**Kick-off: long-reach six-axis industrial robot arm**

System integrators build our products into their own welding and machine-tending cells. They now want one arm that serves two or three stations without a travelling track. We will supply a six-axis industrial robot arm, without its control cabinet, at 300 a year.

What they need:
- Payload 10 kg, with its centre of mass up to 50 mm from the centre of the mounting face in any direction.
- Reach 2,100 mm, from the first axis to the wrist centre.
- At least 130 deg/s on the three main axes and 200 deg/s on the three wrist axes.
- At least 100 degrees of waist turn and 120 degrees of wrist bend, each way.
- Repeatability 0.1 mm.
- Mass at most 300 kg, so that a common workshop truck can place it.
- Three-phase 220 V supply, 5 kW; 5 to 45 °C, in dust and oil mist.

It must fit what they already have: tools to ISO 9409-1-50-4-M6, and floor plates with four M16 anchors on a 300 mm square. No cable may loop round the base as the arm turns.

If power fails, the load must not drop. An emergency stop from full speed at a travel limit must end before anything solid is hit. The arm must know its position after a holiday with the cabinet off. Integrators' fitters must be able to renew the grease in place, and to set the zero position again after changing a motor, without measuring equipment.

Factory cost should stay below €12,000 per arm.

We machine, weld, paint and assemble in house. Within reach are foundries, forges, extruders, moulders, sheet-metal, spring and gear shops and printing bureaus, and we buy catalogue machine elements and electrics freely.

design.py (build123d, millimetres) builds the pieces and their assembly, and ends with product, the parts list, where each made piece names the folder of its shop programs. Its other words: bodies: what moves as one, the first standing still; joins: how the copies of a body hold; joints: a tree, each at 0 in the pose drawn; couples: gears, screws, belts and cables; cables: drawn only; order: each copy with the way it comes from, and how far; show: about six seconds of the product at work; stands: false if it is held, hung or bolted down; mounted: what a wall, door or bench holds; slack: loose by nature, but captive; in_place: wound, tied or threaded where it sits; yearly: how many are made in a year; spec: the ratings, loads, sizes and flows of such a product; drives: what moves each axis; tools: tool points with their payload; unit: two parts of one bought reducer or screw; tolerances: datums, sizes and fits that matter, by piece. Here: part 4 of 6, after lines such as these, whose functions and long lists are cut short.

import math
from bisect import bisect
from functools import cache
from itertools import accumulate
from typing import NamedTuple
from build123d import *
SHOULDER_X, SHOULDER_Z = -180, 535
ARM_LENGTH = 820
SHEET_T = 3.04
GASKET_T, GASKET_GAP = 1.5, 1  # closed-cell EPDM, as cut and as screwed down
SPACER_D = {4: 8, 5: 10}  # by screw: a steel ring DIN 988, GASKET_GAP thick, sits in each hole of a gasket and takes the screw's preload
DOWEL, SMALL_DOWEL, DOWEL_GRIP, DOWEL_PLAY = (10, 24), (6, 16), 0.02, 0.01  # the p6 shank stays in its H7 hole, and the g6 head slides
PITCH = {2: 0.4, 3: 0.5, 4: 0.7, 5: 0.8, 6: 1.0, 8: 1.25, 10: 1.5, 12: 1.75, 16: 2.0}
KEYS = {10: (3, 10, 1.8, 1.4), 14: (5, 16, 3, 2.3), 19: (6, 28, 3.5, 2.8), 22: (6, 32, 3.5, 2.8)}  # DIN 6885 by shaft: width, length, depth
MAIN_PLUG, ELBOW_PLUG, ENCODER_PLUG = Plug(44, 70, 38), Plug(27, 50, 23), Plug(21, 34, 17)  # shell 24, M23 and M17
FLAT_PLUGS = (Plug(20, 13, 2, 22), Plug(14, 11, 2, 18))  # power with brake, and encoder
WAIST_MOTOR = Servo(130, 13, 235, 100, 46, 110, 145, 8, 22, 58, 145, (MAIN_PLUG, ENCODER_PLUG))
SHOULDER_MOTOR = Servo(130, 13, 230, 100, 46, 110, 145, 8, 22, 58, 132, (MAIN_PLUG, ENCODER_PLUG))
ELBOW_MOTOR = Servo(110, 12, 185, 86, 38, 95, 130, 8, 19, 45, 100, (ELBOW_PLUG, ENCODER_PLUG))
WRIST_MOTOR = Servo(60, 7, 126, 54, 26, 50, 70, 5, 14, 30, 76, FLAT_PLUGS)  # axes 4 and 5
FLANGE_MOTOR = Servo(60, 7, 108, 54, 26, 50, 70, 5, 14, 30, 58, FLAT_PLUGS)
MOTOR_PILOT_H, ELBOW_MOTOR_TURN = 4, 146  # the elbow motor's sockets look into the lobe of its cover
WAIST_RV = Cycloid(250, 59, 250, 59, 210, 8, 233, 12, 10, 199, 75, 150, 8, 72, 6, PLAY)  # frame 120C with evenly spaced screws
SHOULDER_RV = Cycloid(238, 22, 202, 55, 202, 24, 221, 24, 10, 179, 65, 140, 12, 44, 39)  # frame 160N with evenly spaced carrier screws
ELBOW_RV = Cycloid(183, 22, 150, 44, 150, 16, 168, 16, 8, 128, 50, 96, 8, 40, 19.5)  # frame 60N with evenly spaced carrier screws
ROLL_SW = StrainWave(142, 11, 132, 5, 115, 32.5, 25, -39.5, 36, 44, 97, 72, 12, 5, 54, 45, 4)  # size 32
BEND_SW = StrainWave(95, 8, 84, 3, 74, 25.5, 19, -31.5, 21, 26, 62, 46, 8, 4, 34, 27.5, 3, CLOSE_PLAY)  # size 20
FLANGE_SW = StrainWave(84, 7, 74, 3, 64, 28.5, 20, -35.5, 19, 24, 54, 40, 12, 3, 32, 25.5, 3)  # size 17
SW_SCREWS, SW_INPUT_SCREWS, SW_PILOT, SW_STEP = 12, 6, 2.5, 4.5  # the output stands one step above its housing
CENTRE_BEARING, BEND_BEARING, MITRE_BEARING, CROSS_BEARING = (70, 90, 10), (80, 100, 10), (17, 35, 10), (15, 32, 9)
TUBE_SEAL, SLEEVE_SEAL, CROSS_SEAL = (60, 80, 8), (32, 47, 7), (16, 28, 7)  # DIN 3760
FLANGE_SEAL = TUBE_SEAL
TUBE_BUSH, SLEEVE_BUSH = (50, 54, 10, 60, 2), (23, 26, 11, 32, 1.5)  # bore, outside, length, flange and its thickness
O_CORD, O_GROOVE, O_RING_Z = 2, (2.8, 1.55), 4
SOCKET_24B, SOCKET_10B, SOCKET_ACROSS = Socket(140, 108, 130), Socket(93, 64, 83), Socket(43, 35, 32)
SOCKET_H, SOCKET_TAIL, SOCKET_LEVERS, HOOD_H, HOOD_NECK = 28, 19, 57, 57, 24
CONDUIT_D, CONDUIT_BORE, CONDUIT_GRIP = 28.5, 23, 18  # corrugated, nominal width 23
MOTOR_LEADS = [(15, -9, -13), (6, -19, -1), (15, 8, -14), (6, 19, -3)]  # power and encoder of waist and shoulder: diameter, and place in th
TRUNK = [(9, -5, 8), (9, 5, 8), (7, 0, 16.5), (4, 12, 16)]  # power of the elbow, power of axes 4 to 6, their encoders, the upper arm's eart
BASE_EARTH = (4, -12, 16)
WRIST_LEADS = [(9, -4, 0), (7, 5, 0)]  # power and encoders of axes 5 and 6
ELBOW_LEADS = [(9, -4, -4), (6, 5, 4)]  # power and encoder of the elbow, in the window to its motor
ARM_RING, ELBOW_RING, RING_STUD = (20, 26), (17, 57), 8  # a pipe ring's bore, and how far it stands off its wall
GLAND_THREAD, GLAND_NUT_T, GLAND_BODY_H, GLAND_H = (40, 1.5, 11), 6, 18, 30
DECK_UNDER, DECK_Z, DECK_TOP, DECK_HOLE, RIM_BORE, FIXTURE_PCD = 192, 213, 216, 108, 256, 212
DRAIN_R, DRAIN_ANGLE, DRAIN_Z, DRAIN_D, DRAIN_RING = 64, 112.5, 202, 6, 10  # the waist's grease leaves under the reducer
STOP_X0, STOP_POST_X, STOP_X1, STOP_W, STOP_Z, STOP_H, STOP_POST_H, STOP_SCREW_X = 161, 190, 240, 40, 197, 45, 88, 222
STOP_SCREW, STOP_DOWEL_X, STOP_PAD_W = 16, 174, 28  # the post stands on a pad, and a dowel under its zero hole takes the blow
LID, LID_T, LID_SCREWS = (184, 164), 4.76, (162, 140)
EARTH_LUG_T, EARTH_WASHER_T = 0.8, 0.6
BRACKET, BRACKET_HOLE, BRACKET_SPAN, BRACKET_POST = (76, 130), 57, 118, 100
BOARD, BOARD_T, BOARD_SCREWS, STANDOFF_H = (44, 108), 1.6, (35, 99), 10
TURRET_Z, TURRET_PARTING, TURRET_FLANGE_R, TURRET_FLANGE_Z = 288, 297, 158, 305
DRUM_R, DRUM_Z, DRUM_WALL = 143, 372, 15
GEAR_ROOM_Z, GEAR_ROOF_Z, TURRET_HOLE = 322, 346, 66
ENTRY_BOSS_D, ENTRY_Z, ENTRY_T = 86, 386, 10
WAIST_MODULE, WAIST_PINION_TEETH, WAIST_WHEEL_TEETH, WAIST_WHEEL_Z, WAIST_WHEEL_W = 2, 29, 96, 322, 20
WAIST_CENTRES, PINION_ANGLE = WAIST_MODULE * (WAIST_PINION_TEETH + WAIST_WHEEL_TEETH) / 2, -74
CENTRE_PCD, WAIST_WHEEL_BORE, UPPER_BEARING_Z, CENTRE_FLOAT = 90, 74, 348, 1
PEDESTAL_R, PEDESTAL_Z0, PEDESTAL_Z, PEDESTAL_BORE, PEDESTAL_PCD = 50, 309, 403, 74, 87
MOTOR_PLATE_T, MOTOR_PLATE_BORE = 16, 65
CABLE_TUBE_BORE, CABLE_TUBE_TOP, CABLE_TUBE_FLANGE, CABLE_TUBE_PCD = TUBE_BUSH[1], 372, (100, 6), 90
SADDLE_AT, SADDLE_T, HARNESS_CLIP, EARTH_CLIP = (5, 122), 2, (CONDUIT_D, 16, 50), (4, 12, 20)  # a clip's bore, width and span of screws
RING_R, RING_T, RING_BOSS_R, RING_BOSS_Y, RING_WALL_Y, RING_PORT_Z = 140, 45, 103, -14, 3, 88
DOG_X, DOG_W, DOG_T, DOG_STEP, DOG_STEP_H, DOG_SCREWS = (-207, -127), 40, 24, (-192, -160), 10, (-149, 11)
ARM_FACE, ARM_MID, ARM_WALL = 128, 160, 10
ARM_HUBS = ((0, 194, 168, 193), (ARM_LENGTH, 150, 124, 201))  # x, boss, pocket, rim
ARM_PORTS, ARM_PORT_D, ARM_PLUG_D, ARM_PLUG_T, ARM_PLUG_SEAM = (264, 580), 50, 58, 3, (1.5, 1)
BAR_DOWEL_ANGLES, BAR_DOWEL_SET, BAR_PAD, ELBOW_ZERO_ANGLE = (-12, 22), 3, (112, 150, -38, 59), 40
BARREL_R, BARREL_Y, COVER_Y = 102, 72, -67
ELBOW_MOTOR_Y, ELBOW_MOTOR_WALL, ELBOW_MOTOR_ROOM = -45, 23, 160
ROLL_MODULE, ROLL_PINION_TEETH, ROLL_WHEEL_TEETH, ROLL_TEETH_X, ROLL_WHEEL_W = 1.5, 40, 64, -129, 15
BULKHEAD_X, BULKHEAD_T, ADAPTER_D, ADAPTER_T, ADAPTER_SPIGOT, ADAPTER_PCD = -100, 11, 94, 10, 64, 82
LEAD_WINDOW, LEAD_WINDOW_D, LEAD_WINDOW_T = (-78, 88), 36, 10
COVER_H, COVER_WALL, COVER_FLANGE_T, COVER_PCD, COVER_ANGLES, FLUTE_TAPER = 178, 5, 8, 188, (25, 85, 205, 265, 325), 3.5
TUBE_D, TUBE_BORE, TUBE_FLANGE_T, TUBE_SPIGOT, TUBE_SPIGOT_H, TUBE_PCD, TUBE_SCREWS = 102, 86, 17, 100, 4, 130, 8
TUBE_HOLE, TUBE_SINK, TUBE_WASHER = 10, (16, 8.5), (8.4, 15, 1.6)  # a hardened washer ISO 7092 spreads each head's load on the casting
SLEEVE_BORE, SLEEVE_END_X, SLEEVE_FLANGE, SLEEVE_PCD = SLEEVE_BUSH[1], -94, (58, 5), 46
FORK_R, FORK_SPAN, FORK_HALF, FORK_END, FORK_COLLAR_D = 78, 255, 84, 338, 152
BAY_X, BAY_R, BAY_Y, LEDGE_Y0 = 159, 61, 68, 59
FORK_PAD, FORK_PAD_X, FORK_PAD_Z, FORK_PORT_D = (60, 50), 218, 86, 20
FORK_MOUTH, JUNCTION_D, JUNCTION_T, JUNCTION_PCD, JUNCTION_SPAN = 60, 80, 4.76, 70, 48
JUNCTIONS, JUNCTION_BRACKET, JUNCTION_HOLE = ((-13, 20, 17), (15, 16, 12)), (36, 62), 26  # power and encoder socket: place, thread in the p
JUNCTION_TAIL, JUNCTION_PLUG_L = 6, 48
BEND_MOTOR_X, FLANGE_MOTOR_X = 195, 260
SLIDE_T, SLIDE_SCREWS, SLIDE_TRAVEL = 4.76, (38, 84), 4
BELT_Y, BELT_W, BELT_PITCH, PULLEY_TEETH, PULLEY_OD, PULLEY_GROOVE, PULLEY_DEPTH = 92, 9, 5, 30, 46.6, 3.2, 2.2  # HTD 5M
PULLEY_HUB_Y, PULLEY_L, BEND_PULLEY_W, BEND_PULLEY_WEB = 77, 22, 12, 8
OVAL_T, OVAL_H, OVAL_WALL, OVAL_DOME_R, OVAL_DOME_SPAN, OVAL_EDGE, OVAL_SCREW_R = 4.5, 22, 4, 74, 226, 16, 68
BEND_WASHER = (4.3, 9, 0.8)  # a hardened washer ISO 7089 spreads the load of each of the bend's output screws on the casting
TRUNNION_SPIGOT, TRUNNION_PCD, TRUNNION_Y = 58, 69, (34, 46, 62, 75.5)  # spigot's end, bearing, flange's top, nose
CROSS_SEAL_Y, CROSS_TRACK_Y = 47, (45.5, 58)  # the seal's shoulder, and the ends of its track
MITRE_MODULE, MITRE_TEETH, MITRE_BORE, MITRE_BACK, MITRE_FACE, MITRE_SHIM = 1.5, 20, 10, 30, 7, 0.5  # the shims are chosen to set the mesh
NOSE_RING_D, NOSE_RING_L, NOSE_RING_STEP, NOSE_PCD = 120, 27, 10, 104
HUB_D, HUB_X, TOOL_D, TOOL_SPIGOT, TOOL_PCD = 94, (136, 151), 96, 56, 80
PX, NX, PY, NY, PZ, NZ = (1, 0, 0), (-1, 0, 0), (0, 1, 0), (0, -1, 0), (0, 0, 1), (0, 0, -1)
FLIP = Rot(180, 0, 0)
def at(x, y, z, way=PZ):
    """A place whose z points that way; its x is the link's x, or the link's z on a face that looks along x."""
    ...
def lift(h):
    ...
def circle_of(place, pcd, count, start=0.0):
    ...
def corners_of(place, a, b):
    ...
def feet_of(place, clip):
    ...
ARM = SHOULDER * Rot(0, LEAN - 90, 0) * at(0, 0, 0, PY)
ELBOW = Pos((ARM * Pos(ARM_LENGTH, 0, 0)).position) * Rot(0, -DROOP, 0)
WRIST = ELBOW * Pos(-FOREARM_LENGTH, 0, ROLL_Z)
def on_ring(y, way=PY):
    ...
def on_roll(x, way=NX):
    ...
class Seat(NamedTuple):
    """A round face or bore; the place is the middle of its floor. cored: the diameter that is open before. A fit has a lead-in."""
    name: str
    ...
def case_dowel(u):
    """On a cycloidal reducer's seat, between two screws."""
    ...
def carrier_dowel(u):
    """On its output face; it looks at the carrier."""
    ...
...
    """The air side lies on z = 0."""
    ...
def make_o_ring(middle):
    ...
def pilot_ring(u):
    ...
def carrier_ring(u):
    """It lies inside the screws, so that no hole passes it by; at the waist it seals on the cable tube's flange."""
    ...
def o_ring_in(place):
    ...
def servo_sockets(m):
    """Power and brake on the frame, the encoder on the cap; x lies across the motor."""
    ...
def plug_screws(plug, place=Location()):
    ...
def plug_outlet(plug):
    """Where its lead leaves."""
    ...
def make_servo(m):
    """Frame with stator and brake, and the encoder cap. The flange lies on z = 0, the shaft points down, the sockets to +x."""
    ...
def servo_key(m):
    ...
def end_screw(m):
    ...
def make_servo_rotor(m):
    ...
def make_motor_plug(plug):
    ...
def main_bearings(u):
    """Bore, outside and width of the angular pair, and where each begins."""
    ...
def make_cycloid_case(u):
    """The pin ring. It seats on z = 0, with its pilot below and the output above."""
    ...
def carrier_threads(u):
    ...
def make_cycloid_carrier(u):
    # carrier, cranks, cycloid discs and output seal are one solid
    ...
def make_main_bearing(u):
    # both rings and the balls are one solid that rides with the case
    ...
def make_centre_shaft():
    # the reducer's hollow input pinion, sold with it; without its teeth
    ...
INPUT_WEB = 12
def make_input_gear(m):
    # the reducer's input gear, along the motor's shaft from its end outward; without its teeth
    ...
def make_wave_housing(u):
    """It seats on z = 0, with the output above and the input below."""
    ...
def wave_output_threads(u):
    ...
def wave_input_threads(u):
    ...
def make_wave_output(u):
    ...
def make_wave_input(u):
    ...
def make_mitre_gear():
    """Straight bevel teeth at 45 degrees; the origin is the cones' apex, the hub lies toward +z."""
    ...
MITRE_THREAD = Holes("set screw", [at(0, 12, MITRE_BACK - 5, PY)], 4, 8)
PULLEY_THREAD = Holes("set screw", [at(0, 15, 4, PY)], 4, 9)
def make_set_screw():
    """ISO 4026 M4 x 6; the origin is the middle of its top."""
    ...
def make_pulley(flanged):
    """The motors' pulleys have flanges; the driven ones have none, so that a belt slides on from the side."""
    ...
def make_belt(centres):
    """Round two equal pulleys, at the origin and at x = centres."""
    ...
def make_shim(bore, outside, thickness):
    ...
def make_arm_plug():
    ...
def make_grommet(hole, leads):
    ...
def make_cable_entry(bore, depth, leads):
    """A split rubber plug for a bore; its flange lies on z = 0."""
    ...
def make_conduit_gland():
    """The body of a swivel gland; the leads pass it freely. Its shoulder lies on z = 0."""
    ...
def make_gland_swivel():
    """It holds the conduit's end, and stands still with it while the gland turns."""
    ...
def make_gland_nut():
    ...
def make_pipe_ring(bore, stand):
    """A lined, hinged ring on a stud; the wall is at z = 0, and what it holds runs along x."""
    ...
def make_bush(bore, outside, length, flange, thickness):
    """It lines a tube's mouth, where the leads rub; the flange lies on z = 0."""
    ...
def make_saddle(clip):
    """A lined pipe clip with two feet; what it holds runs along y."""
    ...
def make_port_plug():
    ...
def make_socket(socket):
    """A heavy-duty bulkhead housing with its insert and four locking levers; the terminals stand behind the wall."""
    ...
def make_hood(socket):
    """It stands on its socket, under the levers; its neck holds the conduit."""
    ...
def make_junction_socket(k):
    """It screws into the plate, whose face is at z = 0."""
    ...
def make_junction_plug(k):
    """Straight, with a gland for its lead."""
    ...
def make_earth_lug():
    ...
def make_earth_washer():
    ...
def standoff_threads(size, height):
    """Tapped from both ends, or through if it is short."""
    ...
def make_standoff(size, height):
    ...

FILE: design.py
# ---------------------------------------------------------------- where the pieces sit
LID_AT, FLOOR_AT = (face * lift(GASKET_GAP) for face in (LID_FACE, FLOOR_FACE))
SOCKETS_AT = [LID_AT * place for place, _ in BASE_SOCKETS]
BOARD_PLACE = LID_AT * lift(-STANDOFF_H) * FLIP
BRACKET_AT = LID_AT * lift(-BRACKET_POST) * FLIP
MESH = Rot(0, 0, PINION_ANGLE)
WAIST_ADAPTER_AT = PEDESTAL * lift(PEDESTAL_Z + MOTOR_PLATE_T)
WAIST_MOTOR_AT = PEDESTAL * lift(WAIST_MOTOR_Z) * Rot(0, 0, -90)
WAIST_ROTOR_AT = PEDESTAL * lift(WAIST_MOTOR_Z) * MESH
SHOULDER_MOTOR_AT = on_ring(RING_BOSS_Y, NY) * Rot(0, 0, 90)
ELBOW_MOTOR_AT = ELBOW * at(0, ELBOW_MOTOR_Y, 0, NY) * Rot(0, 0, ELBOW_MOTOR_TURN)
ROLL_AT, ADAPTER_AT = ELBOW * ROLL_UNIT, ELBOW * ADAPTER_FACE
ROLL_MOTOR_AT = ADAPTER_AT * lift(ADAPTER_T) * Rot(0, 0, 180)
ROLL_ROTOR_AT = ADAPTER_AT * lift(ADAPTER_T) * Rot(0, 0, 180 / ROLL_PINION_TEETH)
ROLL_PINION_AT = ROLL_ROTOR_AT * lift(ROLL_TEETH_X - 1 - BULKHEAD_X - ADAPTER_T)
ROLL_WHEEL_AT = ROLL_AT * lift(ROLL_SW.input_z) * FLIP
ROLL_FLANGE_AT = ROLL_AT * lift(ROLL_SW.out)
TUBE_AT = ROLL_FLANGE_AT * lift(ROLL_FLANGE_L)
BEND_AT, FLANGE_AT = WRIST * BEND_UNIT, WRIST * FLANGE_UNIT
BEND_PULLEY_AT = BEND_AT * lift(BEND_SW.input_z) * FLIP
SLIDES_AT = [WRIST * p for p in SLIDES]
BEND_MOTOR_AT, FLANGE_MOTOR_AT = (p * FLIP * Rot(0, 0, a) for p, a in zip(SLIDES_AT, (-90, -90)))
BEND_ROTOR_AT, FLANGE_ROTOR_AT = (p * FLIP for p in SLIDES_AT)
CROSS_AT = WRIST * at(0, 0, 0, PY)
MITRE_TURN = Rot(0, 0, 180 / MITRE_TEETH)
INPUT_AT = WRIST * at(0, 0, 0, NX) * MITRE_TURN
PULLEYS_AT = [*(p * lift(PULLEY_HUB_Y - BAY_Y) for p in SLIDES_AT), CROSS_AT * lift(PULLEY_HUB_Y)]
HUB_AT, TOOL_AT = FLANGE_AT * lift(FLANGE_SW.out), WRIST * at(-HUB_X[1], 0, 0, NX)
OVAL_FACES, HUB_FACES = [WRIST * cheek(s * FORK_HALF) for s in (-1, 1)], [ARM * at(x, 0, rim) for x, _, _, rim in ARM_HUBS]
OVALS_AT, HUB_COVERS_AT = ([face * lift(GASKET_GAP) for face in faces] for faces in (OVAL_FACES, HUB_FACES))
GLANDS_AT = [cover * lift(SHEET_T) * Rot(0, 0, a) for cover, a in zip(HUB_COVERS_AT, (0, 180))]
REAR_AT, COVER_AT, HOOD_AT = ELBOW * REAR_FACE * lift(GASKET_GAP), ELBOW * COVER_FACE, ELBOW * ELBOW_SOCKET
JUNCTION_AT = WRIST * JUNCTION_FACE
JUNCTION_SOCKETS_AT = [JUNCTION_AT * at(x, 0, JUNCTION_T) for x, _, _ in JUNCTIONS]
WRIST_BRACKET_AT = JUNCTION_AT * lift(JUNCTION_T + BRACKET_POST)
DOG_AT = lift(TURRET_Z)
BAR_DOWELS_AT = [ARM * BAR_PLACE * p * lift(BAR_DOWEL_SET) * FLIP for p in BAR_DOWELS]
DOWELS_AT = {  # each with the piece that it is pressed into
    "Dowel": [("Turret", DOG_DOWEL_PLACES[0] * WAIST_UNIT), *(("Turret", block * STOP_DOWEL) for block in STOP_BLOCKS), ("Elbow stop", BAR_DOWELS_AT[1]), ("Base", lift(STOP_Z) * WAIST_STOP_DOWEL)],
    "Diamond dowel": [("Base", WAIST_UNIT * carrier_dowel(WAIST_RV)), *(("Upper arm", ARM * p) for p in CARRIER_DOWELS), ("Turret", DOG_DOWEL_PLACES[1] * WAIST_UNIT), ("Elbow stop", BAR_DOWELS_AT[0])],
    "Small dowel": [("Turret", WAIST_UNIT * case_dowel(WAIST_RV)), ("Turret", SHOULDER_UNIT * case_dowel(SHOULDER_RV)), ("Elbow housing", ELBOW * ELBOW_UNIT * case_dowel(ELBOW_RV)),
                    ("Roll flange", TUBE_AT * TUBE_DOWEL), ("Wrist fork", WRIST * FORK_BACK * TUBE_DOWEL), ("Output hub", TOOL_AT * TOOL_DOWEL)],
}
BUFFERS_AT = [*(DOG_AT * p for p in DOG_BUFFERS), *(block * p for block, p in zip(STOP_BLOCKS, STOP_BUFFERS)), *(ARM * BAR_PLACE * p for p in BAR_BUFFERS)]
EARTHS_AT = [EARTH, ARM * ARM_EARTH, ELBOW * ELBOW_EARTH]
TUBE_BUSHES_AT = [at(0, 0, DECK_Z + CABLE_TUBE.start, NZ), lift(CABLE_TUBE_TOP)]
SLEEVE_BUSH_AT = ELBOW * on_roll(SLEEVE_END_X, PX)
NIPPLES_AT = [*TURRET_NIPPLES, *(ELBOW * p for p in ELBOW_NIPPLES), WRIST * BODY_NIPPLE]
OUTLETS_AT = [*TURRET_PORTS, *(ELBOW * f.places[0] for f in ELBOW_OUTLETS), WRIST * BODY_OUTLET, *(ARM * f.places[0] for f in ARM_OUTLETS), DRAIN_MOUTH * lift(-1)]
SET_SCREWS_AT = [*(p * PULLEY_THREAD.places[0] * lift(WRIST_MOTOR.shaft / 2 - 9) for p in PULLEYS_AT), *(p * MITRE_THREAD.places[0] * lift(MITRE_BORE / 2 - 6) for p in (CROSS_AT, INPUT_AT))]
KEYS_AT = [*(p * servo_key(WRIST_MOTOR).place for p in (ROLL_ROTOR_AT, BEND_ROTOR_AT, FLANGE_ROTOR_AT)), CROSS_AT * CROSS_SHAFT_CUTS[1].place]
MOTORS = ((WAIST_MOTOR_AT, WAIST_MOTOR), (SHOULDER_MOTOR_AT, SHOULDER_MOTOR), (ELBOW_MOTOR_AT, ELBOW_MOTOR), (ROLL_MOTOR_AT, WRIST_MOTOR), (BEND_MOTOR_AT, WRIST_MOTOR), (FLANGE_MOTOR_AT, FLANGE_MOTOR))
PLUG_TURNS = ((0, 0), (0, 0), (90, 0), (0, 0), (180, 180), (0, 0))
PLUGS_AT = [[place * socket * Rot(0, 0, a) for socket, a in zip(servo_sockets(m), turns)] for (place, m), turns in zip(MOTORS, PLUG_TURNS)]
WAIST_BUNDLE = [*MOTOR_LEADS, *TRUNK]


def heads(place, holes, lower=0):
    """Where the screws' heads bear in these holes of a piece."""
    return [place * p * lift(-lower - (holes.sink[1] if holes.sink else 0)) for p in holes.places]


def case_screws(place, u, count):
    return circle_of(place * lift(u.flange_t), u.pcd, count)


def motor_screws(place, m):
    return circle_of(place * lift(m.flange_t), m.pcd, 4, 45)


def shaft_end(place, m):
    return place * lift(-m.shaft_l) * FLIP


TUBE_WASHERS = {"Tube root washer": heads(TUBE_AT, TUBE_CUTS[0]), "Tube tip washer": heads(TUBE_AT, TUBE_CUTS[1])}
BEND_WASHERS = circle_of(WRIST * at(0, BODY_FLOOR_Y, 0, PY), BEND_SW.out_pcd, BEND_SW.out_screws)
SPACERS = {  # size of screw, places
    "Floor spacer": (5, [FLOOR_FACE * p for p in FLOOR_SCREWS]),
    "Lid spacer": (5, corners_of(LID_FACE, *LID_SCREWS)),
    "Hub cover spacer": (4, [face * p for face, places in zip(HUB_FACES, HUB_COVER_SCREWS) for p in places]),
    "Rear cover spacer": (5, [ELBOW * REAR_FACE * p for p in REAR_SCREW_PLACES]),
    "Wrist cover spacer": (4, [face * p for face in OVAL_FACES for p in OVAL_SCREWS]),
}
# The screws are class 12.9, tightened to torque where they clamp steel or iron. Those that bear on or bite into aluminium, and those of the covers, get less:
# M3 1.1, M4 2.2, M5 4.5 and M8 18 N m. The tube's screws also get thread lock; their 13 kN press their washers onto the casting with 133 MPa.
# The bend's output screws stand on hardened washers and bite into steel, so they get their full 4.5 N m.
SCREWS = {  # size, length, places
    "Waist case screw": (10, 75, case_screws(WAIST_UNIT, WAIST_RV, WAIST_RV.screws)),
    "Waist carrier screw": (12, 40, DECK_SCREWS),
    "Cable tube screw": (5, 16, heads(lift(DECK_Z), CABLE_TUBE_CUTS[0])),
    "Centre gear screw, thread lock": (6, 20, heads(lift(WAIST_WHEEL_Z) * MESH, WAIST_WHEEL_CUTS[0])),
    "Motor plate screw": (6, 16, heads(PEDESTAL * lift(PEDESTAL_Z), MOTOR_PLATE_CUTS[2])),
    "Waist adapter screw": (6, 16, heads(WAIST_ADAPTER_AT, WAIST_ADAPTER_CUTS[2])),
    "Waist motor screw": (8, 25, motor_screws(WAIST_MOTOR_AT, WAIST_MOTOR)),
    "Waist pinion screw, thread lock": (8, 35, [shaft_end(WAIST_ROTOR_AT, WAIST_MOTOR) * lift(WAIST_SHAFT_END - WAIST_PINION.inside[0][1])]),
    "Waist stop screw": (STOP_SCREW, 55, heads(lift(STOP_Z), WAIST_STOP_CUTS[0])),
    "Waist dog screw": (8, 40, [p * WAIST_UNIT * lift(DOG_T) for p in DOG_SCREW_PLACES]),
    "Earth screw": (5, 10, [p * lift(EARTH_WASHER_T + EARTH_LUG_T) for p in EARTHS_AT]),
    "Saddle screw": (5, 10, feet_of(SADDLE * lift(SADDLE_T), HARNESS_CLIP)),
    "Earth clip screw": (5, 10, feet_of(ARM * ARM_CLIP * lift(SADDLE_T), EARTH_CLIP)),
    "Floor screw": (5, 12, [FLOOR_AT * p * lift(SHEET_T) for p in FLOOR_SCREWS]),
    "Lid screw": (5, 16, [LID_AT * p for p in LID_SCREW_PLACES]),
    "Post screw": (5, 12, [*(LID_AT * p * lift(LID_T) for p in BRACKET_POSTS), *(JUNCTION_AT * p * FLIP for p in JUNCTION_POSTS)]),
    "Standoff screw": (3, 8, heads(LID_AT, LID_DRILLED[1])),
    "Socket screw": (4, 8, [LID_AT * p * lift(4) for p in LID_SOCKET_SCREWS]),
    "Elbow socket screw": (4, 12, socket_screws(HOOD_AT * lift(4), SOCKET_10B)),
    "Junction screw": (4, 12, heads(JUNCTION_AT, JUNCTION_DRILLED[0])),
    "Board screw": (3, 6, corners_of(BOARD_PLACE * lift(BOARD_T), *BOARD_SCREWS)),
    "Bracket screw": (5, 10, [bracket * p * lift(SHEET_T) for bracket, posts in ((BRACKET_AT, BRACKET_POSTS), (WRIST_BRACKET_AT, JUNCTION_POSTS)) for p in posts]),
    "Shoulder case screw": (10, 40, case_screws(SHOULDER_UNIT, SHOULDER_RV, SHOULDER_RV.screws)),
    "Shoulder carrier screw": (12, 40, [ARM * p for p in ARM_SCREWS[0]]),
    "Shoulder motor screw": (8, 25, motor_screws(SHOULDER_MOTOR_AT, SHOULDER_MOTOR)),
    "Shoulder input screw, thread lock": (8, 25, [shaft_end(SHOULDER_MOTOR_AT, SHOULDER_MOTOR) * lift(INPUT_WEB)]),
    "Shoulder stop screw": (10, 40, [p for block in STOP_BLOCKS for p in heads(block, SHOULDER_STOP_CUTS[2])]),
    "Hub cover screw": (4, 12, [cover * p * lift(SHEET_T) for cover, places in zip(HUB_COVERS_AT, HUB_COVER_SCREWS) for p in places]),
    "Elbow stop screw": (8, 25, heads(ARM * BAR_PLACE, BAR_CUTS[1])),
    "Elbow case screw": (8, 40, case_screws(ELBOW * ELBOW_UNIT, ELBOW_RV, ELBOW_RV.screws)),
    "Elbow carrier screw": (12, 40, [ARM * p for p in ARM_SCREWS[1]]),
    "Elbow motor screw": (8, 25, motor_screws(ELBOW_MOTOR_AT, ELBOW_MOTOR)),
    "Elbow input screw, thread lock": (6, 25, [shaft_end(ELBOW_MOTOR_AT, ELBOW_MOTOR) * lift(INPUT_WEB)]),
    "Motor cover screw": (5, 16, [COVER_AT * p * lift(COVER_FLANGE_T) for p in COVER_SCREWS]),
    "Rear cover screw": (5, 20, heads(REAR_AT, REAR_COVER_CUTS[-1])),
    "Adapter screw, thread lock": (5, 20, heads(ADAPTER_AT, ADAPTER_CUTS[0])),
    "Roll motor screw": (5, 16, motor_screws(ROLL_MOTOR_AT, WRIST_MOTOR)),
    "Roll pinion screw, thread lock": (5, 20, [ROLL_PINION_AT * FLIP]),
    "Roll gear screw, thread lock": (4, 14, [ROLL_WHEEL_AT * p * FLIP * lift(ROLL_WHEEL_WEB) for p in ROLL_WHEEL_CUTS[0].places]),
    "Collar screw": (5, 40, heads(ROLL_AT, COLLAR_CUTS[0])),
    "Roll output screw": (5, 35, heads(ROLL_FLANGE_AT, ROLL_FLANGE_CUTS[0])),
    "Sleeve screw": (4, 12, heads(ROLL_FLANGE_AT * lift(ROLL_FLOOR), SLEEVE_CUTS[0])),
    "Tube root screw": (8, 25, [p * lift(TUBE_WASHER[2]) for p in TUBE_WASHERS["Tube root washer"]]),
    "Tube tip screw": (8, 25, [p * lift(TUBE_WASHER[2]) for p in TUBE_WASHERS["Tube tip washer"]]),
    "Bend case screw": (3, 14, circle_of(BEND_AT * FLIP, BEND_SW.pcd, SW_SCREWS)),
    "Bend output screw": (4, 16, [p * lift(BEND_WASHER[2]) for p in BEND_WASHERS]),
    "Bend pulley screw, thread lock": (3, 12, heads(BEND_PULLEY_AT, BEND_PULLEY_CUTS[0])),
    "Trunnion screw": (5, 30, heads(CROSS_AT, TRUNNION_CUTS[0])),
    "Bend motor screw": (5, 12, motor_screws(BEND_MOTOR_AT, WRIST_MOTOR)),
    "Flange motor screw": (5, 12, motor_screws(FLANGE_MOTOR_AT, FLANGE_MOTOR)),
    "Slide screw, thread lock": (5, 12, [p for slide in SLIDES_AT for p in corners_of(slide * lift(SLIDE_T), *SLIDE_SCREWS)]),
    "Input shaft screw, thread lock": (3, 10, [INPUT_AT * p * FLIP * lift(6) for p in INPUT_SHAFT_CUTS[1].places]),
    "Flange case screw": (3, 14, case_screws(FLANGE_AT, FLANGE_SW, SW_SCREWS)),
    "Nose ring screw": (4, 25, heads(FLANGE_AT, NOSE_RING_CUTS[0])),
    "Hub screw": (3, 20, heads(HUB_AT, HUB_CUTS[0])),
    "Tool flange screw": (5, 25, heads(TOOL_AT, TOOL_CUTS[0])),
    "Wrist cover screw": (4, 16, [oval * p * lift(OVAL_T) for oval in OVALS_AT for p in OVAL_SCREWS]),
}


def screws(name):
    size, length, places = SCREWS[name]
    return [p * make_screw(size, length) for p in places]


def spacers(name):
    size, places = SPACERS[name]
    return [p * make_shim(size, SPACER_D[size], GASKET_GAP) for p in places]


if __name__ == "__main__":
    oval, slide, pulley, mitre, stop = make_wrist_cover(), make_wrist_motor_plate(), make_pulley(True), make_mitre_gear(), make_shoulder_stop()
    buffer, nipple, grease_plug, set_screw, arm_plug, gland_nut, wrist_gasket = make_buffer(), make_grease_nipple(), make_grease_plug(), make_set_screw(), make_arm_plug(), make_gland_nut(), make_wrist_gasket()
    centre_bearings = (lift(TURRET_Z + 6 - CENTRE_BEARING[2]), lift(UPPER_BEARING_Z))
    mitre_bearing, cross_bearing = CROSS_AT * lift(TRUNNION_Y[0]), CROSS_AT * lift(TRUNNION_Y[3] - CROSS_BEARING[2])
    assembly = Compound(children=[
        Pos() * make_base(),  # Base-1
        on_gasket(FLOOR_FACE) * make_floor_gasket(),  # Floor gasket-1
        FLOOR_AT * make_base_floor(),  # Base floor-1
        *[p * grease_plug for p in DECK_PLUGS],  # Deck plug
        o_ring_in(DRAIN) * make_o_ring(DRAIN_RING),  # Drain O-ring-1
        on_gasket(LID_FACE) * make_lid_gasket(),  # Lid gasket-1
        LID_AT * make_base_lid(),  # Base lid-1
        SOCKETS_AT[0] * make_socket(SOCKET_24B),  # Power socket-1
        SOCKETS_AT[1] * make_socket(SOCKET_10B),  # Signal socket-1
        *[LID_AT * p * lift(-LID_T) * FLIP * make_standoff(3, STANDOFF_H) for p in LID_STANDOFFS],  # Standoff
        *[p * make_standoff(5, BRACKET_POST) for p in (*(LID_AT * q * FLIP for q in BRACKET_POSTS), *(JUNCTION_AT * q * lift(JUNCTION_T) for q in JUNCTION_POSTS))],  # Bracket post
        BRACKET_AT * make_harness_bracket(),  # Harness bracket-1
        BRACKET_AT * make_grommet(BRACKET_HOLE, [(d, y, -x) for d, x, y in (*WAIST_BUNDLE, BASE_EARTH)]),  # Harness grommet-1
        BOARD_PLACE * make_battery_board(),  # Battery board-1
        *[p * make_earth_washer() for p in EARTHS_AT],  # Earth washer
        *[p * lift(EARTH_WASHER_T) * make_earth_lug() for p in EARTHS_AT],  # Earth lug
        lift(STOP_Z) * make_waist_stop(),  # Waist stop-1
        WAIST_UNIT * make_cycloid_carrier(WAIST_RV),  # Waist reducer carrier-1
        WAIST_UNIT * make_cycloid_case(WAIST_RV),  # Waist reducer case-1

        *[WAIST_UNIT * lift(z) * make_main_bearing(WAIST_RV) for z in main_bearings(WAIST_RV)[1]],  # Waist main bearing
        MESH * make_centre_shaft(),  # Waist reducer input-1
        o_ring_in(WAIST_UNIT * lift(WAIST_RV.out)) * make_o_ring(carrier_ring(WAIST_RV)),  # Waist carrier O-ring-1
        WAIST_UNIT * lift(-O_RING_Z) * make_o_ring(pilot_ring(WAIST_RV)),  # Waist case O-ring-1
        SHOULDER_UNIT * lift(-O_RING_Z) * make_o_ring(pilot_ring(SHOULDER_RV)),  # Shoulder case O-ring-1
        *[p * make_dowel(*DOWEL) for _, p in DOWELS_AT["Dowel"]],  # Dowel
        *[p * make_diamond_dowel(*DOWEL) for _, p in DOWELS_AT["Diamond dowel"]],  # Diamond dowel
        *[p * make_diamond_dowel(*SMALL_DOWEL) for _, p in DOWELS_AT["Small dowel"]],  # Small dowel
        *[p * make_bearing_ring(*CENTRE_BEARING, False) for p in centre_bearings],  # Centre bearing inner ring
        *[p * make_bearing_ring(*CENTRE_BEARING, True) for p in centre_bearings],  # Centre bearing outer ring
        lift(DECK_Z) * make_cable_tube(),  # Cable tube-1
        *[p * make_bush(*TUBE_BUSH) for p in TUBE_BUSHES_AT],  # Cable tube bush
        lift(ENTRY_Z) * make_cable_entry(TURRET_HOLE, ENTRY_T, WAIST_BUNDLE),  # Waist cable entry-1
        SADDLE * make_saddle(HARNESS_CLIP),  # Harness saddle-1
        ARM * ARM_CLIP * make_saddle(EARTH_CLIP),  # Earth lead clip-1
        at(0, 0, DRUM_Z - 4, NZ) * make_lip_seal(*TUBE_SEAL),  # Cable tube seal-1
        lift(WAIST_WHEEL_Z) * MESH * make_centre_gear(),  # Centre gear-1
        Pos() * make_turret(),  # Turret-1
        DOG_AT * make_waist_dog(),  # Waist dog-1
        PEDESTAL * lift(PEDESTAL_Z) * make_waist_motor_plate(),  # Waist motor plate-1
        WAIST_ADAPTER_AT * make_waist_motor_adapter(),  # Waist motor adapter-1
        WAIST_MOTOR_AT * make_servo(WAIST_MOTOR),  # Waist motor-1
        WAIST_ROTOR_AT * make_servo_rotor(WAIST_MOTOR),  # Waist motor rotor-1
        PEDESTAL * lift(WAIST_PINION_Z) * MESH * make_waist_pinion(),  # Waist pinion-1
        *[p * servo_key(WAIST_MOTOR).place * make_key(WAIST_MOTOR.shaft) for p in (WAIST_ROTOR_AT, SHOULDER_MOTOR_AT)],  # Main motor key
        *[o_ring_in(p * FLIP) * make_o_ring(m.pilot + 6) for p, m in MOTORS[:2]],  # Motor O-ring
        SHOULDER_UNIT * make_cycloid_case(SHOULDER_RV),  # Shoulder reducer case-1
        ARM * lift(RING_T) * make_cycloid_carrier(SHOULDER_RV),  # Shoulder reducer carrier-1
        *[SHOULDER_UNIT * lift(z) * make_main_bearing(SHOULDER_RV) for z in main_bearings(SHOULDER_RV)[1]],  # Shoulder main bearing
        shaft_end(SHOULDER_MOTOR_AT, SHOULDER_MOTOR) * make_input_gear(SHOULDER_MOTOR),  # Shoulder reducer input-1
        o_ring_in(SHOULDER_UNIT * lift(SHOULDER_RV.out)) * make_o_ring(carrier_ring(SHOULDER_RV)),  # Shoulder carrier O-ring-1
        SHOULDER_MOTOR_AT * make_servo(SHOULDER_MOTOR),  # Shoulder motor-1
        SHOULDER_MOTOR_AT * make_servo_rotor(SHOULDER_MOTOR),  # Shoulder motor rotor-1
        *[p * stop for p in STOP_BLOCKS],  # Shoulder stop
        ARM * make_upper_arm(),  # Upper arm-1
        ARM * at(ARM_PORTS[0], 0, ARM_FACE) * arm_plug,  # Lower arm plug-1
        ARM * at(ARM_PORTS[1], 0, ARM_FACE) * arm_plug,  # Upper arm plug-1
        HUB_COVERS_AT[0] * make_shoulder_hub_cover(),  # Shoulder hub cover-1
        HUB_COVERS_AT[1] * make_elbow_hub_cover(),  # Elbow hub cover-1
        on_gasket(HUB_FACES[0]) * make_shoulder_hub_gasket(),  # Shoulder hub gasket-1
        on_gasket(HUB_FACES[1]) * make_elbow_hub_gasket(),  # Elbow hub gasket-1
        GLANDS_AT[0] * make_conduit_gland(),  # Shoulder gland-1
        GLANDS_AT[1] * make_conduit_gland(),  # Elbow gland-1
        GLANDS_AT[0] * make_gland_swivel(),  # Shoulder gland swivel-1
        GLANDS_AT[1] * make_gland_swivel(),  # Elbow gland swivel-1
        *[p * FLIP * gland_nut for p in HUB_COVERS_AT],  # Gland nut
        *[ARM * p * make_pipe_ring(*ARM_RING) for p in ARM_RINGS],  # Arm pipe ring
        ARM * BAR_PLACE * make_elbow_stop(),  # Elbow stop-1
        *[p * buffer for p in BUFFERS_AT],  # Buffer
        ELBOW * ELBOW_UNIT * make_cycloid_case(ELBOW_RV),  # Elbow reducer case-1
        ARM * at(ARM_LENGTH, 0, BARREL_Y) * make_cycloid_carrier(ELBOW_RV),  # Elbow reducer carrier-1
        *[ELBOW * ELBOW_UNIT * lift(z) * make_main_bearing(ELBOW_RV) for z in main_bearings(ELBOW_RV)[1]],  # Elbow main bearing
        shaft_end(ELBOW_MOTOR_AT, ELBOW_MOTOR) * make_input_gear(ELBOW_MOTOR),  # Elbow reducer input-1
        o_ring_in(ELBOW * ELBOW_UNIT * lift(ELBOW_RV.out)) * make_o_ring(carrier_ring(ELBOW_RV)),  # Elbow carrier O-ring-1
        o_ring_in(ELBOW_MOTOR_AT * FLIP) * make_o_ring(ELBOW_MOTOR.pilot + 6),  # Elbow motor O-ring-1
        ELBOW * ELBOW_UNIT * lift(-O_RING_Z) * make_o_ring(pilot_ring(ELBOW_RV)),  # Elbow case O-ring-1
        ELBOW * make_elbow_housing(),  # Elbow housing-1
        ELBOW_MOTOR_AT * make_servo(ELBOW_MOTOR),  # Elbow motor-1
        ELBOW_MOTOR_AT * make_servo_rotor(ELBOW_MOTOR),  # Elbow motor rotor-1
        ELBOW_MOTOR_AT * servo_key(ELBOW_MOTOR).place * make_key(ELBOW_MOTOR.shaft),  # Elbow motor key-1
        COVER_AT * make_elbow_motor_cover(),  # Elbow motor cover-1
        REAR_AT * make_elbow_rear_cover(),  # Elbow rear cover-1
        on_gasket(ELBOW * REAR_FACE) * make_rear_gasket(),  # Rear gasket-1
        HOOD_AT * make_socket(SOCKET_10B),  # Elbow socket-1
        HOOD_AT * make_hood(SOCKET_10B),  # Elbow hood-1
        ELBOW * LEAD_WINDOW_AT * make_cable_entry(LEAD_WINDOW_D, LEAD_WINDOW_T, ELBOW_LEADS),  # Elbow cable entry-1
        ELBOW * ELBOW_RING_AT * make_pipe_ring(*ELBOW_RING),  # Elbow pipe ring-1
        *[p * grease_plug for p in OUTLETS_AT],  # Grease plug
        *[p * nipple for p in NIPPLES_AT],  # Grease nipple
        ADAPTER_AT * make_roll_motor_adapter(),  # Roll motor adapter-1
        ROLL_MOTOR_AT * make_servo(WRIST_MOTOR),  # Roll motor-1
        ROLL_ROTOR_AT * make_servo_rotor(WRIST_MOTOR),  # Roll motor rotor-1
        ROLL_PINION_AT * make_roll_pinion(),  # Roll pinion-1
        ROLL_WHEEL_AT * make_roll_gear(),  # Roll gear-1
        ROLL_AT * make_wave_housing(ROLL_SW),  # Roll reducer housing-1
        ROLL_AT * make_wave_output(ROLL_SW),  # Roll reducer output-1
        ROLL_AT * make_wave_input(ROLL_SW),  # Roll reducer input-1
        ROLL_AT * make_roll_collar(),  # Roll collar-1
        ELBOW * on_roll(BULKHEAD_X - BULKHEAD_T + SLEEVE_SEAL[2] + 1) * make_lip_seal(*SLEEVE_SEAL),  # Sleeve seal-1
        ROLL_FLANGE_AT * make_roll_flange(),  # Roll flange-1
        ROLL_FLANGE_AT * lift(ROLL_FLOOR) * make_cable_sleeve(),  # Cable sleeve-1
        SLEEVE_BUSH_AT * make_bush(*SLEEVE_BUSH),  # Sleeve bush-1
        TUBE_AT * make_forearm_tube(),  # Forearm tube-1
        WRIST * make_wrist_fork(),  # Wrist fork-1
        WRIST * at(FORK_PAD_X, 0, FORK_PAD_Z - 2) * make_port_plug(),  # Tool port plug-1
        *[p * oval for p in OVALS_AT],  # Wrist cover
        *[on_gasket(p) * wrist_gasket for p in OVAL_FACES],  # Wrist gasket
        JUNCTION_AT * make_junction_plate(),  # Junction plate-1
        JUNCTION_SOCKETS_AT[0] * make_junction_socket(0),  # Junction power socket-1
        JUNCTION_SOCKETS_AT[1] * make_junction_socket(1),  # Junction encoder socket-1
        JUNCTION_SOCKETS_AT[0] * lift(3) * make_junction_plug(0),  # Junction power plug-1
        JUNCTION_SOCKETS_AT[1] * lift(3) * make_junction_plug(1),  # Junction encoder plug-1
        WRIST_BRACKET_AT * make_wrist_bracket(),  # Wrist bracket-1
        WRIST_BRACKET_AT * make_grommet(JUNCTION_HOLE, WRIST_LEADS),  # Wrist grommet-1
        *[p * slide for p in SLIDES_AT],  # Wrist motor plate
        BEND_MOTOR_AT * make_servo(WRIST_MOTOR),  # Bend motor-1
        BEND_ROTOR_AT * make_servo_rotor(WRIST_MOTOR),  # Bend motor rotor-1
        FLANGE_MOTOR_AT * make_servo(FLANGE_MOTOR),  # Flange motor-1
        FLANGE_ROTOR_AT * make_servo_rotor(FLANGE_MOTOR),  # Flange motor rotor-1
        *[p * make_key(WRIST_MOTOR.shaft) for p in KEYS_AT],  # Wrist key
        *[p * pulley for p in PULLEYS_AT[:2]],  # Pulley
        PULLEYS_AT[2] * make_pulley(False),  # Cross shaft pulley-1
        BEND_PULLEY_AT * make_bend_pulley(),  # Bend pulley-1
        WRIST * cheek(-BELT_Y) * make_belt(BEND_MOTOR_X),  # Bend belt-1
        WRIST * cheek(BELT_Y) * make_belt(FLANGE_MOTOR_X),  # Flange belt-1
        BEND_AT * make_wave_housing(BEND_SW),  # Bend reducer housing-1
        BEND_AT * make_wave_output(BEND_SW),  # Bend reducer output-1
        BEND_AT * make_wave_input(BEND_SW),  # Bend reducer input-1
        WRIST * make_wrist_body(),  # Wrist body-1
        CROSS_AT * make_wrist_trunnion(),  # Wrist trunnion-1
        CROSS_AT * lift(TRUNNION_Y[1]) * make_bearing_ring(*BEND_BEARING, False),  # Bend bearing inner ring-1
        CROSS_AT * lift(TRUNNION_Y[1]) * make_bearing_ring(*BEND_BEARING, True),  # Bend bearing outer ring-1
        mitre_bearing * make_bearing_ring(*MITRE_BEARING, False),  # Mitre bearing inner ring-1
        mitre_bearing * make_bearing_ring(*MITRE_BEARING, True),  # Mitre bearing outer ring-1
        cross_bearing * make_bearing_ring(*CROSS_BEARING, False),  # Cross bearing inner ring-1
        cross_bearing * make_bearing_ring(*CROSS_BEARING, True),  # Cross bearing outer ring-1
        CROSS_AT * make_cross_shaft(),  # Cross shaft-1
        CROSS_AT * lift(CROSS_SEAL_Y + CROSS_SEAL[2]) * FLIP * make_lip_seal(*CROSS_SEAL),  # Cross shaft seal-1
        CROSS_AT * lift(TRUNNION_Y[3]) * make_shim(WRIST_MOTOR.shaft, 20, PULLEY_HUB_Y - TRUNNION_Y[3]),  # Shim ring-1
        *[p * lift(MITRE_BACK) * make_shim(MITRE_BORE, 16, MITRE_SHIM) for p in (CROSS_AT, INPUT_AT)],  # Mitre shim
        *[p * mitre for p in (CROSS_AT, INPUT_AT)],  # Mitre gear
        *[p * CROSS_SHAFT_CUTS[0].place * make_key(MITRE_BORE) for p in (CROSS_AT, INPUT_AT)],  # Mitre key
        *[p * set_screw for p in SET_SCREWS_AT],  # Set screw, thread lock
        INPUT_AT * make_flange_input_shaft(),  # Flange input shaft-1
        FLANGE_AT * make_wave_housing(FLANGE_SW),  # Flange reducer housing-1
        FLANGE_AT * make_wave_output(FLANGE_SW),  # Flange reducer output-1
        FLANGE_AT * MITRE_TURN * make_wave_input(FLANGE_SW),  # Flange reducer input-1
        FLANGE_AT * make_nose_ring(),  # Nose ring-1
        FLANGE_AT * lift(NOSE_RING_L - 0.5) * FLIP * make_lip_seal(*FLANGE_SEAL),  # Flange seal-1
        HUB_AT * make_output_hub(),  # Output hub-1
        TOOL_AT * make_tool_flange(),  # Tool flange-1
        *[p[0] * make_motor_plug(MAIN_PLUG) for p in PLUGS_AT[:2]],  # Power plug
        PLUGS_AT[2][0] * make_motor_plug(ELBOW_PLUG),  # Elbow power plug-1
        *[p[1] * make_motor_plug(ENCODER_PLUG) for p in PLUGS_AT[:3]],  # Encoder plug
        *[p[0] * make_motor_plug(FLAT_PLUGS[0]) for p in PLUGS_AT[3:]],  # Flat power plug
        *[p[1] * make_motor_plug(FLAT_PLUGS[1]) for p in PLUGS_AT[3:]],  # Flat encoder plug
        *[p * make_shim(*TUBE_WASHER) for p in TUBE_WASHERS["Tube root washer"]],  # Tube root washer
        *[p * make_shim(*TUBE_WASHER) for p in TUBE_WASHERS["Tube tip washer"]],  # Tube tip washer
        *[p * make_shim(*BEND_WASHER) for p in BEND_WASHERS],  # Bend output washer
        *spacers("Floor spacer"),  # Floor spacer
        *spacers("Lid spacer"),  # Lid spacer
        *spacers("Hub cover spacer"),  # Hub cover spacer
        *spacers("Rear cover spacer"),  # Rear cover spacer
        *spacers("Wrist cover spacer"),  # Wrist cover spacer
        *screws("Waist case screw"),  # Waist case screw
        *screws("Waist carrier screw"),  # Waist carrier screw
        *screws("Cable tube screw"),  # Cable tube screw
        *screws("Centre gear screw, thread lock"),  # Centre gear screw, thread lock
        *screws("Motor plate screw"),  # Motor plate screw
        *screws("Waist adapter screw"),  # Waist adapter screw
        *screws("Waist motor screw"),  # Waist motor screw
        *screws("Waist pinion screw, thread lock"),  # Waist pinion screw, thread lock
        *screws("Waist stop screw"),  # Waist stop screw
        *screws("Waist dog screw"),  # Waist dog screw
        *screws("Earth screw"),  # Earth screw
        *screws("Saddle screw"),  # Saddle screw
        *screws("Earth clip screw"),  # Earth clip screw
        *screws("Lid screw"),  # Lid screw
        *screws("Post screw"),  # Post screw
        *screws("Standoff screw"),  # Standoff screw
        *screws("Socket screw"),  # Socket screw
        *screws("Elbow socket screw"),  # Elbow socket screw
        *screws("Junction screw"),  # Junction screw
        *screws("Floor screw"),  # Floor screw
        *screws("Board screw"),  # Board screw
        *screws("Bracket screw"),  # Bracket screw
        *screws("Shoulder case screw"),  # Shoulder case screw
        *screws("Shoulder carrier screw"),  # Shoulder carrier screw
        *screws("Shoulder motor screw"),  # Shoulder motor screw
        *screws("Shoulder input screw, thread lock"),  # Shoulder input screw, thread lock
        *screws("Shoulder stop screw"),  # Shoulder stop screw
        *screws("Hub cover screw"),  # Hub cover screw
        *screws("Elbow stop screw"),  # Elbow stop screw
        *screws("Elbow case screw"),  # Elbow case screw
        *screws("Elbow carrier screw"),  # Elbow carrier screw
        *screws("Elbow motor screw"),  # Elbow motor screw
        *screws("Elbow input screw, thread lock"),  # Elbow input screw, thread lock
        *screws("Motor cover screw"),  # Motor cover screw
        *screws("Rear cover screw"),  # Rear cover screw
        *screws("Adapter screw, thread lock"),  # Adapter screw, thread lock
        *screws("Roll motor screw"),  # Roll motor screw
        *screws("Roll pinion screw, thread lock"),  # Roll pinion screw, thread lock
        *screws("Roll gear screw, thread lock"),  # Roll gear screw, thread lock
        *screws("Collar screw"),  # Collar screw
        *screws("Roll output screw"),  # Roll output screw
        *screws("Sleeve screw"),  # Sleeve screw
        *screws("Tube root screw"),  # Tube root screw
        *screws("Tube tip screw"),  # Tube tip screw
        *screws("Bend case screw"),  # Bend case screw
        *screws("Bend output screw"),  # Bend output screw
        *screws("Bend pulley screw, thread lock"),  # Bend pulley screw, thread lock
        *screws("Trunnion screw"),  # Trunnion screw
        *screws("Bend motor screw"),  # Bend motor screw
        *screws("Flange motor screw"),  # Flange motor screw
        *screws("Slide screw, thread lock"),  # Slide screw, thread lock
        *screws("Input shaft screw, thread lock"),  # Input shaft screw, thread lock
        *screws("Flange case screw"),  # Flange case screw
        *screws("Nose ring screw"),  # Nose ring screw
        *screws("Hub screw"),  # Hub screw
        *screws("Tool flange screw"),  # Tool flange screw
        *screws("Wrist cover screw"),  # Wrist cover screw
    ])


# ---------------------------------------------------------------- the product's lists
ORANGE, BLACK = "#f08519 paint", "#1c1c1e paint"
WAIST_RATIO, SHOULDER_RATIO, ELBOW_RATIO, ROLL_RATIO, WRIST_RATIO = 36.75, 156, 121, 50, 80


def made(name, material, finish):
    return {name: {"folder": name.lower().replace(" ", "_"), "material": material, "finish": finish}}


def bought(name, sold_as, finish, material, grams=None, threads=()):
    return {name: {"bought": sold_as, "finish": finish, "material": material, **({"grams": grams} if grams else {}), **({"threads": list(threads)} if threads else {})}}


def xyz(vector):
    return [round(v, 4) + 0.0 for v in vector]


def way_of(place):
    return xyz(Plane(place).z_dir)


def thread(place, d, length, male=False, pitch=None):
    """From a place down its z."""
    return {"male": male, "d": d, "pitch": pitch or PITCH[d], "from": xyz(place.position), "to": xyz((place * lift(-length)).position)}


def threads_of(*features):
    return [thread(p, f.d, f.depth) for f in features for p in f.places]


def servo(axis, m, rating, grams):
    name = f"AC servo motor {m.frame} frame, 220 V, {rating}, 17-bit absolute encoder"
    sockets = [t for p, plug in zip(servo_sockets(m), m.plugs) for t in (threads_of(plug_screws(plug, p)) if plug.length else [thread(p * lift(0.35 * plug.width), plug.thread, 0.35 * plug.width, True, 1)])]
    return {**bought(f"{axis} motor", name, BLACK, "aluminium", round(0.75 * grams), sockets),
            **bought(f"{axis} motor rotor", name, "steel", "steel", round(0.25 * grams), [thread(at(0, 0, -m.shaft_l, NZ), end_screw(m), 2.4 * end_screw(m))])}


def cycloid(axis, u, name, grams, case, threads=()):
    """case: the pin ring's share of the unit's mass."""
    return {**bought(f"{axis} reducer case", name, ORANGE, "steel", round(case * grams)), **bought(f"{axis} reducer carrier", name, "steel", "steel", round((0.9 - case) * grams), threads_of(*carrier_threads(u))),
            **bought(f"{axis} main bearing", name, "steel", "steel", round(0.03 * grams)), **bought(f"{axis} reducer input", name, "steel", "steel", threads=threads)}


def strain_wave(axis, u, size, ratio, moment, grams):
    name = f"hollow strain wave reducer size {size}, {ratio}:1, with input bearings and a crossed roller output bearing for {moment} N m"
    return {**bought(f"{axis} reducer housing", name, "steel", "steel", round(0.65 * grams)), **bought(f"{axis} reducer output", name, "steel", "steel", round(0.25 * grams), threads_of(*wave_output_threads(u))),
            **bought(f"{axis} reducer input", name, "steel", "steel", threads=threads_of(*wave_input_threads(u)))}


def bearing(name, number):
    return {**bought(f"{name} inner ring", number, "steel", "steel"), **bought(f"{name} outer ring", number, "steel", "steel")}


def lip_seal(name, sizes):
    return bought(name, "rotary shaft seal {} x {} x {}, type A, nbr".format(*sizes), "black rubber", "rubber NBR")


def o_ring(name, middle):
    return bought(name, f"O-ring {math.floor(middle - O_CORD)} x {O_CORD}, NBR 70", "black rubber", "rubber NBR")


def key(name, shaft):
    return bought(name, "parallel key DIN 6885 A {0} x {0} x {1}".format(*KEYS[shaft]), "steel", "steel")


def pulley_as_sold(name, flanges):
    return bought(name, f"timing pulley HTD 5M, {PULLEY_TEETH} teeth, {BELT_W} mm belt, {flanges}, bore {WRIST_MOTOR.shaft}, keyway", "aluminium", "aluminium", threads=threads_of(PULLEY_THREAD))


def grommet(name, hole, leads):
    return bought(name, f"split cable entry for a {hole} mm hole, with strain relief for {len(leads)} leads", "black rubber", "rubber EPDM")


def gland(name):
    d, pitch, length = GLAND_THREAD
    sold_as = f"split swivel gland M{d} x {pitch} for corrugated conduit NW {CONDUIT_BORE}"
    return {**bought(name, sold_as, "black plastic", "PA6", threads=[thread(WORLD, d, length, True, pitch)]), **bought(f"{name} swivel", sold_as, "black plastic", "PA6")}


def pipe_ring(name, ring):
    return bought(name, f"rubber-lined pipe ring {ring[0]} mm on an M{RING_STUD} stud", "zinc steel", "steel", threads=[thread(WORLD, RING_STUD, RING_STUD, True)])


def dowel(name, size, head):
    return bought(name, "hardened and ground locating dowel {} x {}, shank p6, {}".format(*size, head), "steel", "steel")


def junction(use, k, sold_as, grams):
    _, d, nose = JUNCTIONS[k]
    return {**bought(f"Junction {use} socket", f"keyed panel socket M{nose}, {sold_as}", "zinc steel", "zinc", grams, [thread(WORLD, d, JUNCTION_T + JUNCTION_TAIL, True, 1), thread(lift(11), nose, 8, True, 1)]),
            **bought(f"Junction {use} plug", f"keyed cable plug M{nose}, {sold_as}", "zinc steel", "zinc", grams, [thread(FLIP, nose, 8, pitch=1)])}


def bush(name, sizes):
    return bought(name, "slit flanged polymer bush {} x {} x {}, flange {} x {}".format(*sizes), "black plastic", "PA6")


def pipe_clip(name, clip):
    return bought(name, f"two-hole pipe clip {clip[0]} mm, rubber-lined steel, M5", "zinc steel", "steel")


def hexagon_post(name, size, height):
    return bought(name, f"hexagon standoff M{size} x {height}, female-female, steel", "zinc steel", "steel", threads=threads_of(standoff_threads(size, height)))


def motor_plug(name, sold_as, plug, grams):
    threads = [thread(p, plug.thread, 3.5, True) for p in plug_screws(plug).places] if plug.length else [thread(FLIP, plug.thread, 0.35 * plug.width, pitch=1)]
    return bought(name, sold_as, "black plastic", "PA6" if plug.length else "aluminium", grams, threads)


def on_face(f):
    """A point on a machined face, near its rim."""
    return xyz((f.place * Pos(f.d / 2 - 4 if isinstance(f, Seat) else f.corners[0][0] + 12, 0)).position)


def on_wall(f):
    return xyz((f.place * Pos(0, f.d / 2, f.height / 2)).position)


def seats_held(cuts, position=0.06, pilots="H8", faces=(), drive=()):
    """Pilots are H8 or closer, a bearing's sliding seat and dowel holes H7; faces: those whose place is held.
    drive: the face and pilot of a reducer, which are the datums, and those of the motor whose shaft carries its input gear. Both pilots are cut in one clamping, and lie within 0.035 of one line."""
    held = {"bearing seat": ("H7", 0.06), **dict(zip(drive[1::2], (("H7",), ("H7", 0.035))))}
    limits = lambda f: dict(zip(("size", "position"), held.get(f.name, (pilots, position))))
    seats = [{"at": xyz((f.place * lift(f.height / 2)).position), "d": f.d, "ra": 1.6, **limits(f)} for f in cuts if isinstance(f, Seat) and f.fit]
    pins = [{"at": xyz((p * lift(-f.depth / 2)).position), "d": f.d, "size": "H7", "position": min(position, 0.09)} for f in cuts if f.name == "dowel holes" for p in f.places]
    flats = [{"at": on_face(f), "place": dict(zip(drive[::2], (0.03, 0.04))).get(f.name, max(position / 2, 0.05))} for f in cuts if f.name in (*faces, *drive[::2])]
    named = {f.name: f for f in cuts}
    return {"general": "ISO 2768-mK", **({"datums": [on_face(named[drive[0]]), on_wall(named[drive[1]])]} if drive else {}), "features": [*seats, *pins, *flats]}


def ids(*names):
    """Copies by the name of their piece; a name that ends in a number stands for itself."""
    count = {**{name: len(row[-1]) for name, row in (SCREWS | SPACERS).items()}, **dict.fromkeys(TUBE_WASHERS, TUBE_SCREWS), **COUNTS}
    return [c for name in names for c in ([name] if name[-1].isdigit() else [f"{name}-{k + 1}" for k in range(count.get(name, 1))])]


def some(name, first, last):
    return [f"{name}-{k}" for k in range(first, last + 1)]


COUNTS = {"Standoff": 4, "Deck plug": 4, "Waist main bearing": 2, "Shoulder main bearing": 2, "Elbow main bearing": 2, "Shoulder stop": 2, "Gland nut": 2, "Arm pipe ring": 2, "Wrist cover": 2, "Wrist gasket": 2, "Wrist motor plate": 2,
          "Centre bearing inner ring": 2, "Bend output washer": len(BEND_WASHERS)}


def put(place, travel, *names):
    """It comes down the z of a place."""
    return {"put": ids(*names), "from": way_of(place), "travel": travel}


def screw_in(name, travel=300, first=1, last=None):
    places = SCREWS[name][2]
    return put(places[first - 1], travel, *some(name, first, last or len(places)))


def group(name, first, *steps):
    return {"group": name, "steps": [{"put": ids(*first)}, *steps]}


def fit(name, place, travel):
    return {"put": [f"@{name}"], "from": way_of(place), "travel": travel}


def round_corner(place, first, then, *names):
    """It leaves along the z of a place, and then by another move."""
    return {"put": ids(*names), "path": [xyz(Plane(place).z_dir * first), xyz(then)]}


def beside_tube(end):
    """Each washer and screw comes in from the side, and then along the tube."""
    places = TUBE_WASHERS[f"Tube {end} washer"]
    middle = sum((p.position for p in places), Vector()) / len(places)
    return [round_corner(p, 40, (p.position - middle) * 3, f"Tube {end} {name}-{k}") for k, p in enumerate(places, 1) for name in ("washer", "screw")]


def motor_group(axis, m, rotor_at, key_copy, *steps):
    return group(f"{axis} motor", (f"{axis} motor", f"{axis} motor rotor"), put(rotor_at * servo_key(m).place, 120, key_copy), *steps)


def earth_point(k):
    """The toothed washer bites into the casting under the lug."""
    return [put(EARTHS_AT[k - 1], 250, f"Earth {name}-{k}") for name in ("washer", "lug", "screw")]

def plug_in(k, travel=60):
    return put(PLUGS_AT[k][0], travel, *PLUGS[k])


def press_in(name, *numbers, travel=100):
    """Dowels that lie the same way."""
    return put(DOWELS_AT[name][numbers[0] - 1][1], travel, *(f"{name}-{k}" for k in numbers))


def from_the_rear(place, first, rise, name):
    """It leaves its seat in the elbow housing, rises, and goes out at the back."""
    return {"put": ids(name), "path": [xyz(Plane(place).z_dir * first), xyz(turned_by(ELBOW, PZ) * rise), xyz(turned_by(ELBOW, PX) * 200)]}


PLUGS = [*((f"Power plug-{k}", f"Encoder plug-{k}") for k in (1, 2)), ("Elbow power plug-1", "Encoder plug-3"), *((f"Flat power plug-{k}", f"Flat encoder plug-{k}") for k in (1, 2, 3))]


def hinge(name, on, moves, place, span=None):
    return {"name": name, "type": "hinge", "on": on, "moves": moves, "at": xyz(place.position), "axis": way_of(place), **({"range": span} if span else {})}


def drive(joint, rated, peak, speed, **more):
    return {"joint": joint, "by": ids(f"{joint.title()} motor", f"{joint.title()} motor rotor"), "rated": rated, "peak": peak, "speed": speed, "brake": True, **more}


# ---------------------------------------------------------------- harness
def stations(body, frame, *rows):
    """Rows of a point and a heading in a link's frame."""
    turned = Location((0, 0, 0), frame.orientation)
    return [(body, (frame * Pos(point)).position, (turned * Pos(heading)).position.normalized()) for point, heading in rows]


def strand(way, u, v, across=PY, last=None):
    """One lead of a bundle: u along across from the bundle's middle, and v square to that. last: where across points at the far grip; the bundle's lay takes up the difference."""
    sides, before, across = [], way[0][2], Vector(across)
    for _, _, heading in way:
        across = across - (before + heading) * (across.dot(heading) / (1 + before.dot(heading)))
        sides.append(across)
        before = heading
    lay = math.atan2(across.cross(Vector(last)).dot(before), across.dot(Vector(last))) if last is not None else 0
    out = []
    for k, ((body, point, heading), side) in enumerate(zip(way, sides)):
        angle = lay and lay * min(max((k - 1) / (len(way) - 3), 0), 1)
        side = side * math.cos(angle) + heading.cross(side) * math.sin(angle)
        out.append((body, point + side * u + heading.cross(side) * v, heading))
    return out


def eased(way):
    """Each bend within a link becomes a pair of arcs."""
    out = way[:1]
    for (body, p, s), after in zip(way, way[1:]):
        span, both = after[1] - p, s + after[2]
        if body == after[0] and max(span.get_angle(s), span.get_angle(after[2])) > 15:
            reach = span.dot(span) / (span.dot(both) + math.sqrt(span.dot(both) ** 2 + (4 - both.dot(both)) * span.dot(span)))
            a, b = p + s * reach, after[1] - after[2] * reach
            out.append((body, (a + b) / 2, (b - a).normalized()))
        out.append(after)
    return out


def turned_by(frame, heading):
    return stations("", frame, ((0, 0, 0), heading))[0][2]


def into_plug(k, lead):
    return stations(("turret", "elbow", "forearm")[k // 2], PLUGS_AT[k][lead] * plug_outlet(MOTORS[k][1].plugs[lead]), ((0, 0, 0), NZ))


def from_socket(body, place, x, y):
    return stations(body, place, ((x, y, -SOCKET_TAIL), NZ))


def cable(d, finish, way):
    return {"d": d, "finish": finish, "through": [[body, [round(v, 1) for v in point], [round(v, 3) for v in heading]] for body, point, heading in eased(way)]}


WORLD = Location()
LUG_END, SADDLE_Z, GLAND_SEAT = (17, 0, EARTH_WASHER_T + 2.5), DRUM_Z + CONDUIT_D / 2, GLAND_H - CONDUIT_GRIP
# The leads are rated for a twist of 180 degrees a metre, and are laid untwisted with each axis in the middle of its range. Between their grips they take:
# waist 115 degrees in 0.8 m, shoulder 95 in 0.9 m, elbow 68 in 0.75 m, and roll 150 in 0.87 m. The conduits end in swivels, and neither twist nor bend.
WAIST_WAY = [  # it twists between the grommet in the box and the entry in the turret; its coil also lets the lid draw out live for a change of cells
    *stations("base", BRACKET_AT, ((0, 0, -3), PZ), ((0, 0, SHEET_T + 6), PZ)),
    *stations("base", WORLD, ((72, -40, 82), (-0.55, -0.8, -0.3)), ((-4, -88, 60), (-1, 0, -0.15)), ((-86, -6, 56), PY), ((-12, 70, 60), (1, 0, 0.15)), ((46, 18, 106), (0, -0.65, 0.75)), ((0, 0, 212), PZ)),
    *stations("turret", WORLD, ((0, 0, ENTRY_Z - ENTRY_T), PZ), ((0, 0, ENTRY_Z + 3), PZ)),
]
SHOULDER_CONDUIT = [
    *stations("turret", WORLD, *(((SADDLE_AT[0], y, SADDLE_Z), PY) for y in (SADDLE_AT[1] - 14, SADDLE_AT[1] + 10, 230)), ((-87, 349, 460), (SHOULDER_X - SADDLE_AT[0], 0, SHOULDER_Z - SADDLE_Z))),
    *stations("turret", GLANDS_AT[0], ((0, 0, GLAND_H), NZ), ((0, 0, GLAND_SEAT), NZ)),
]
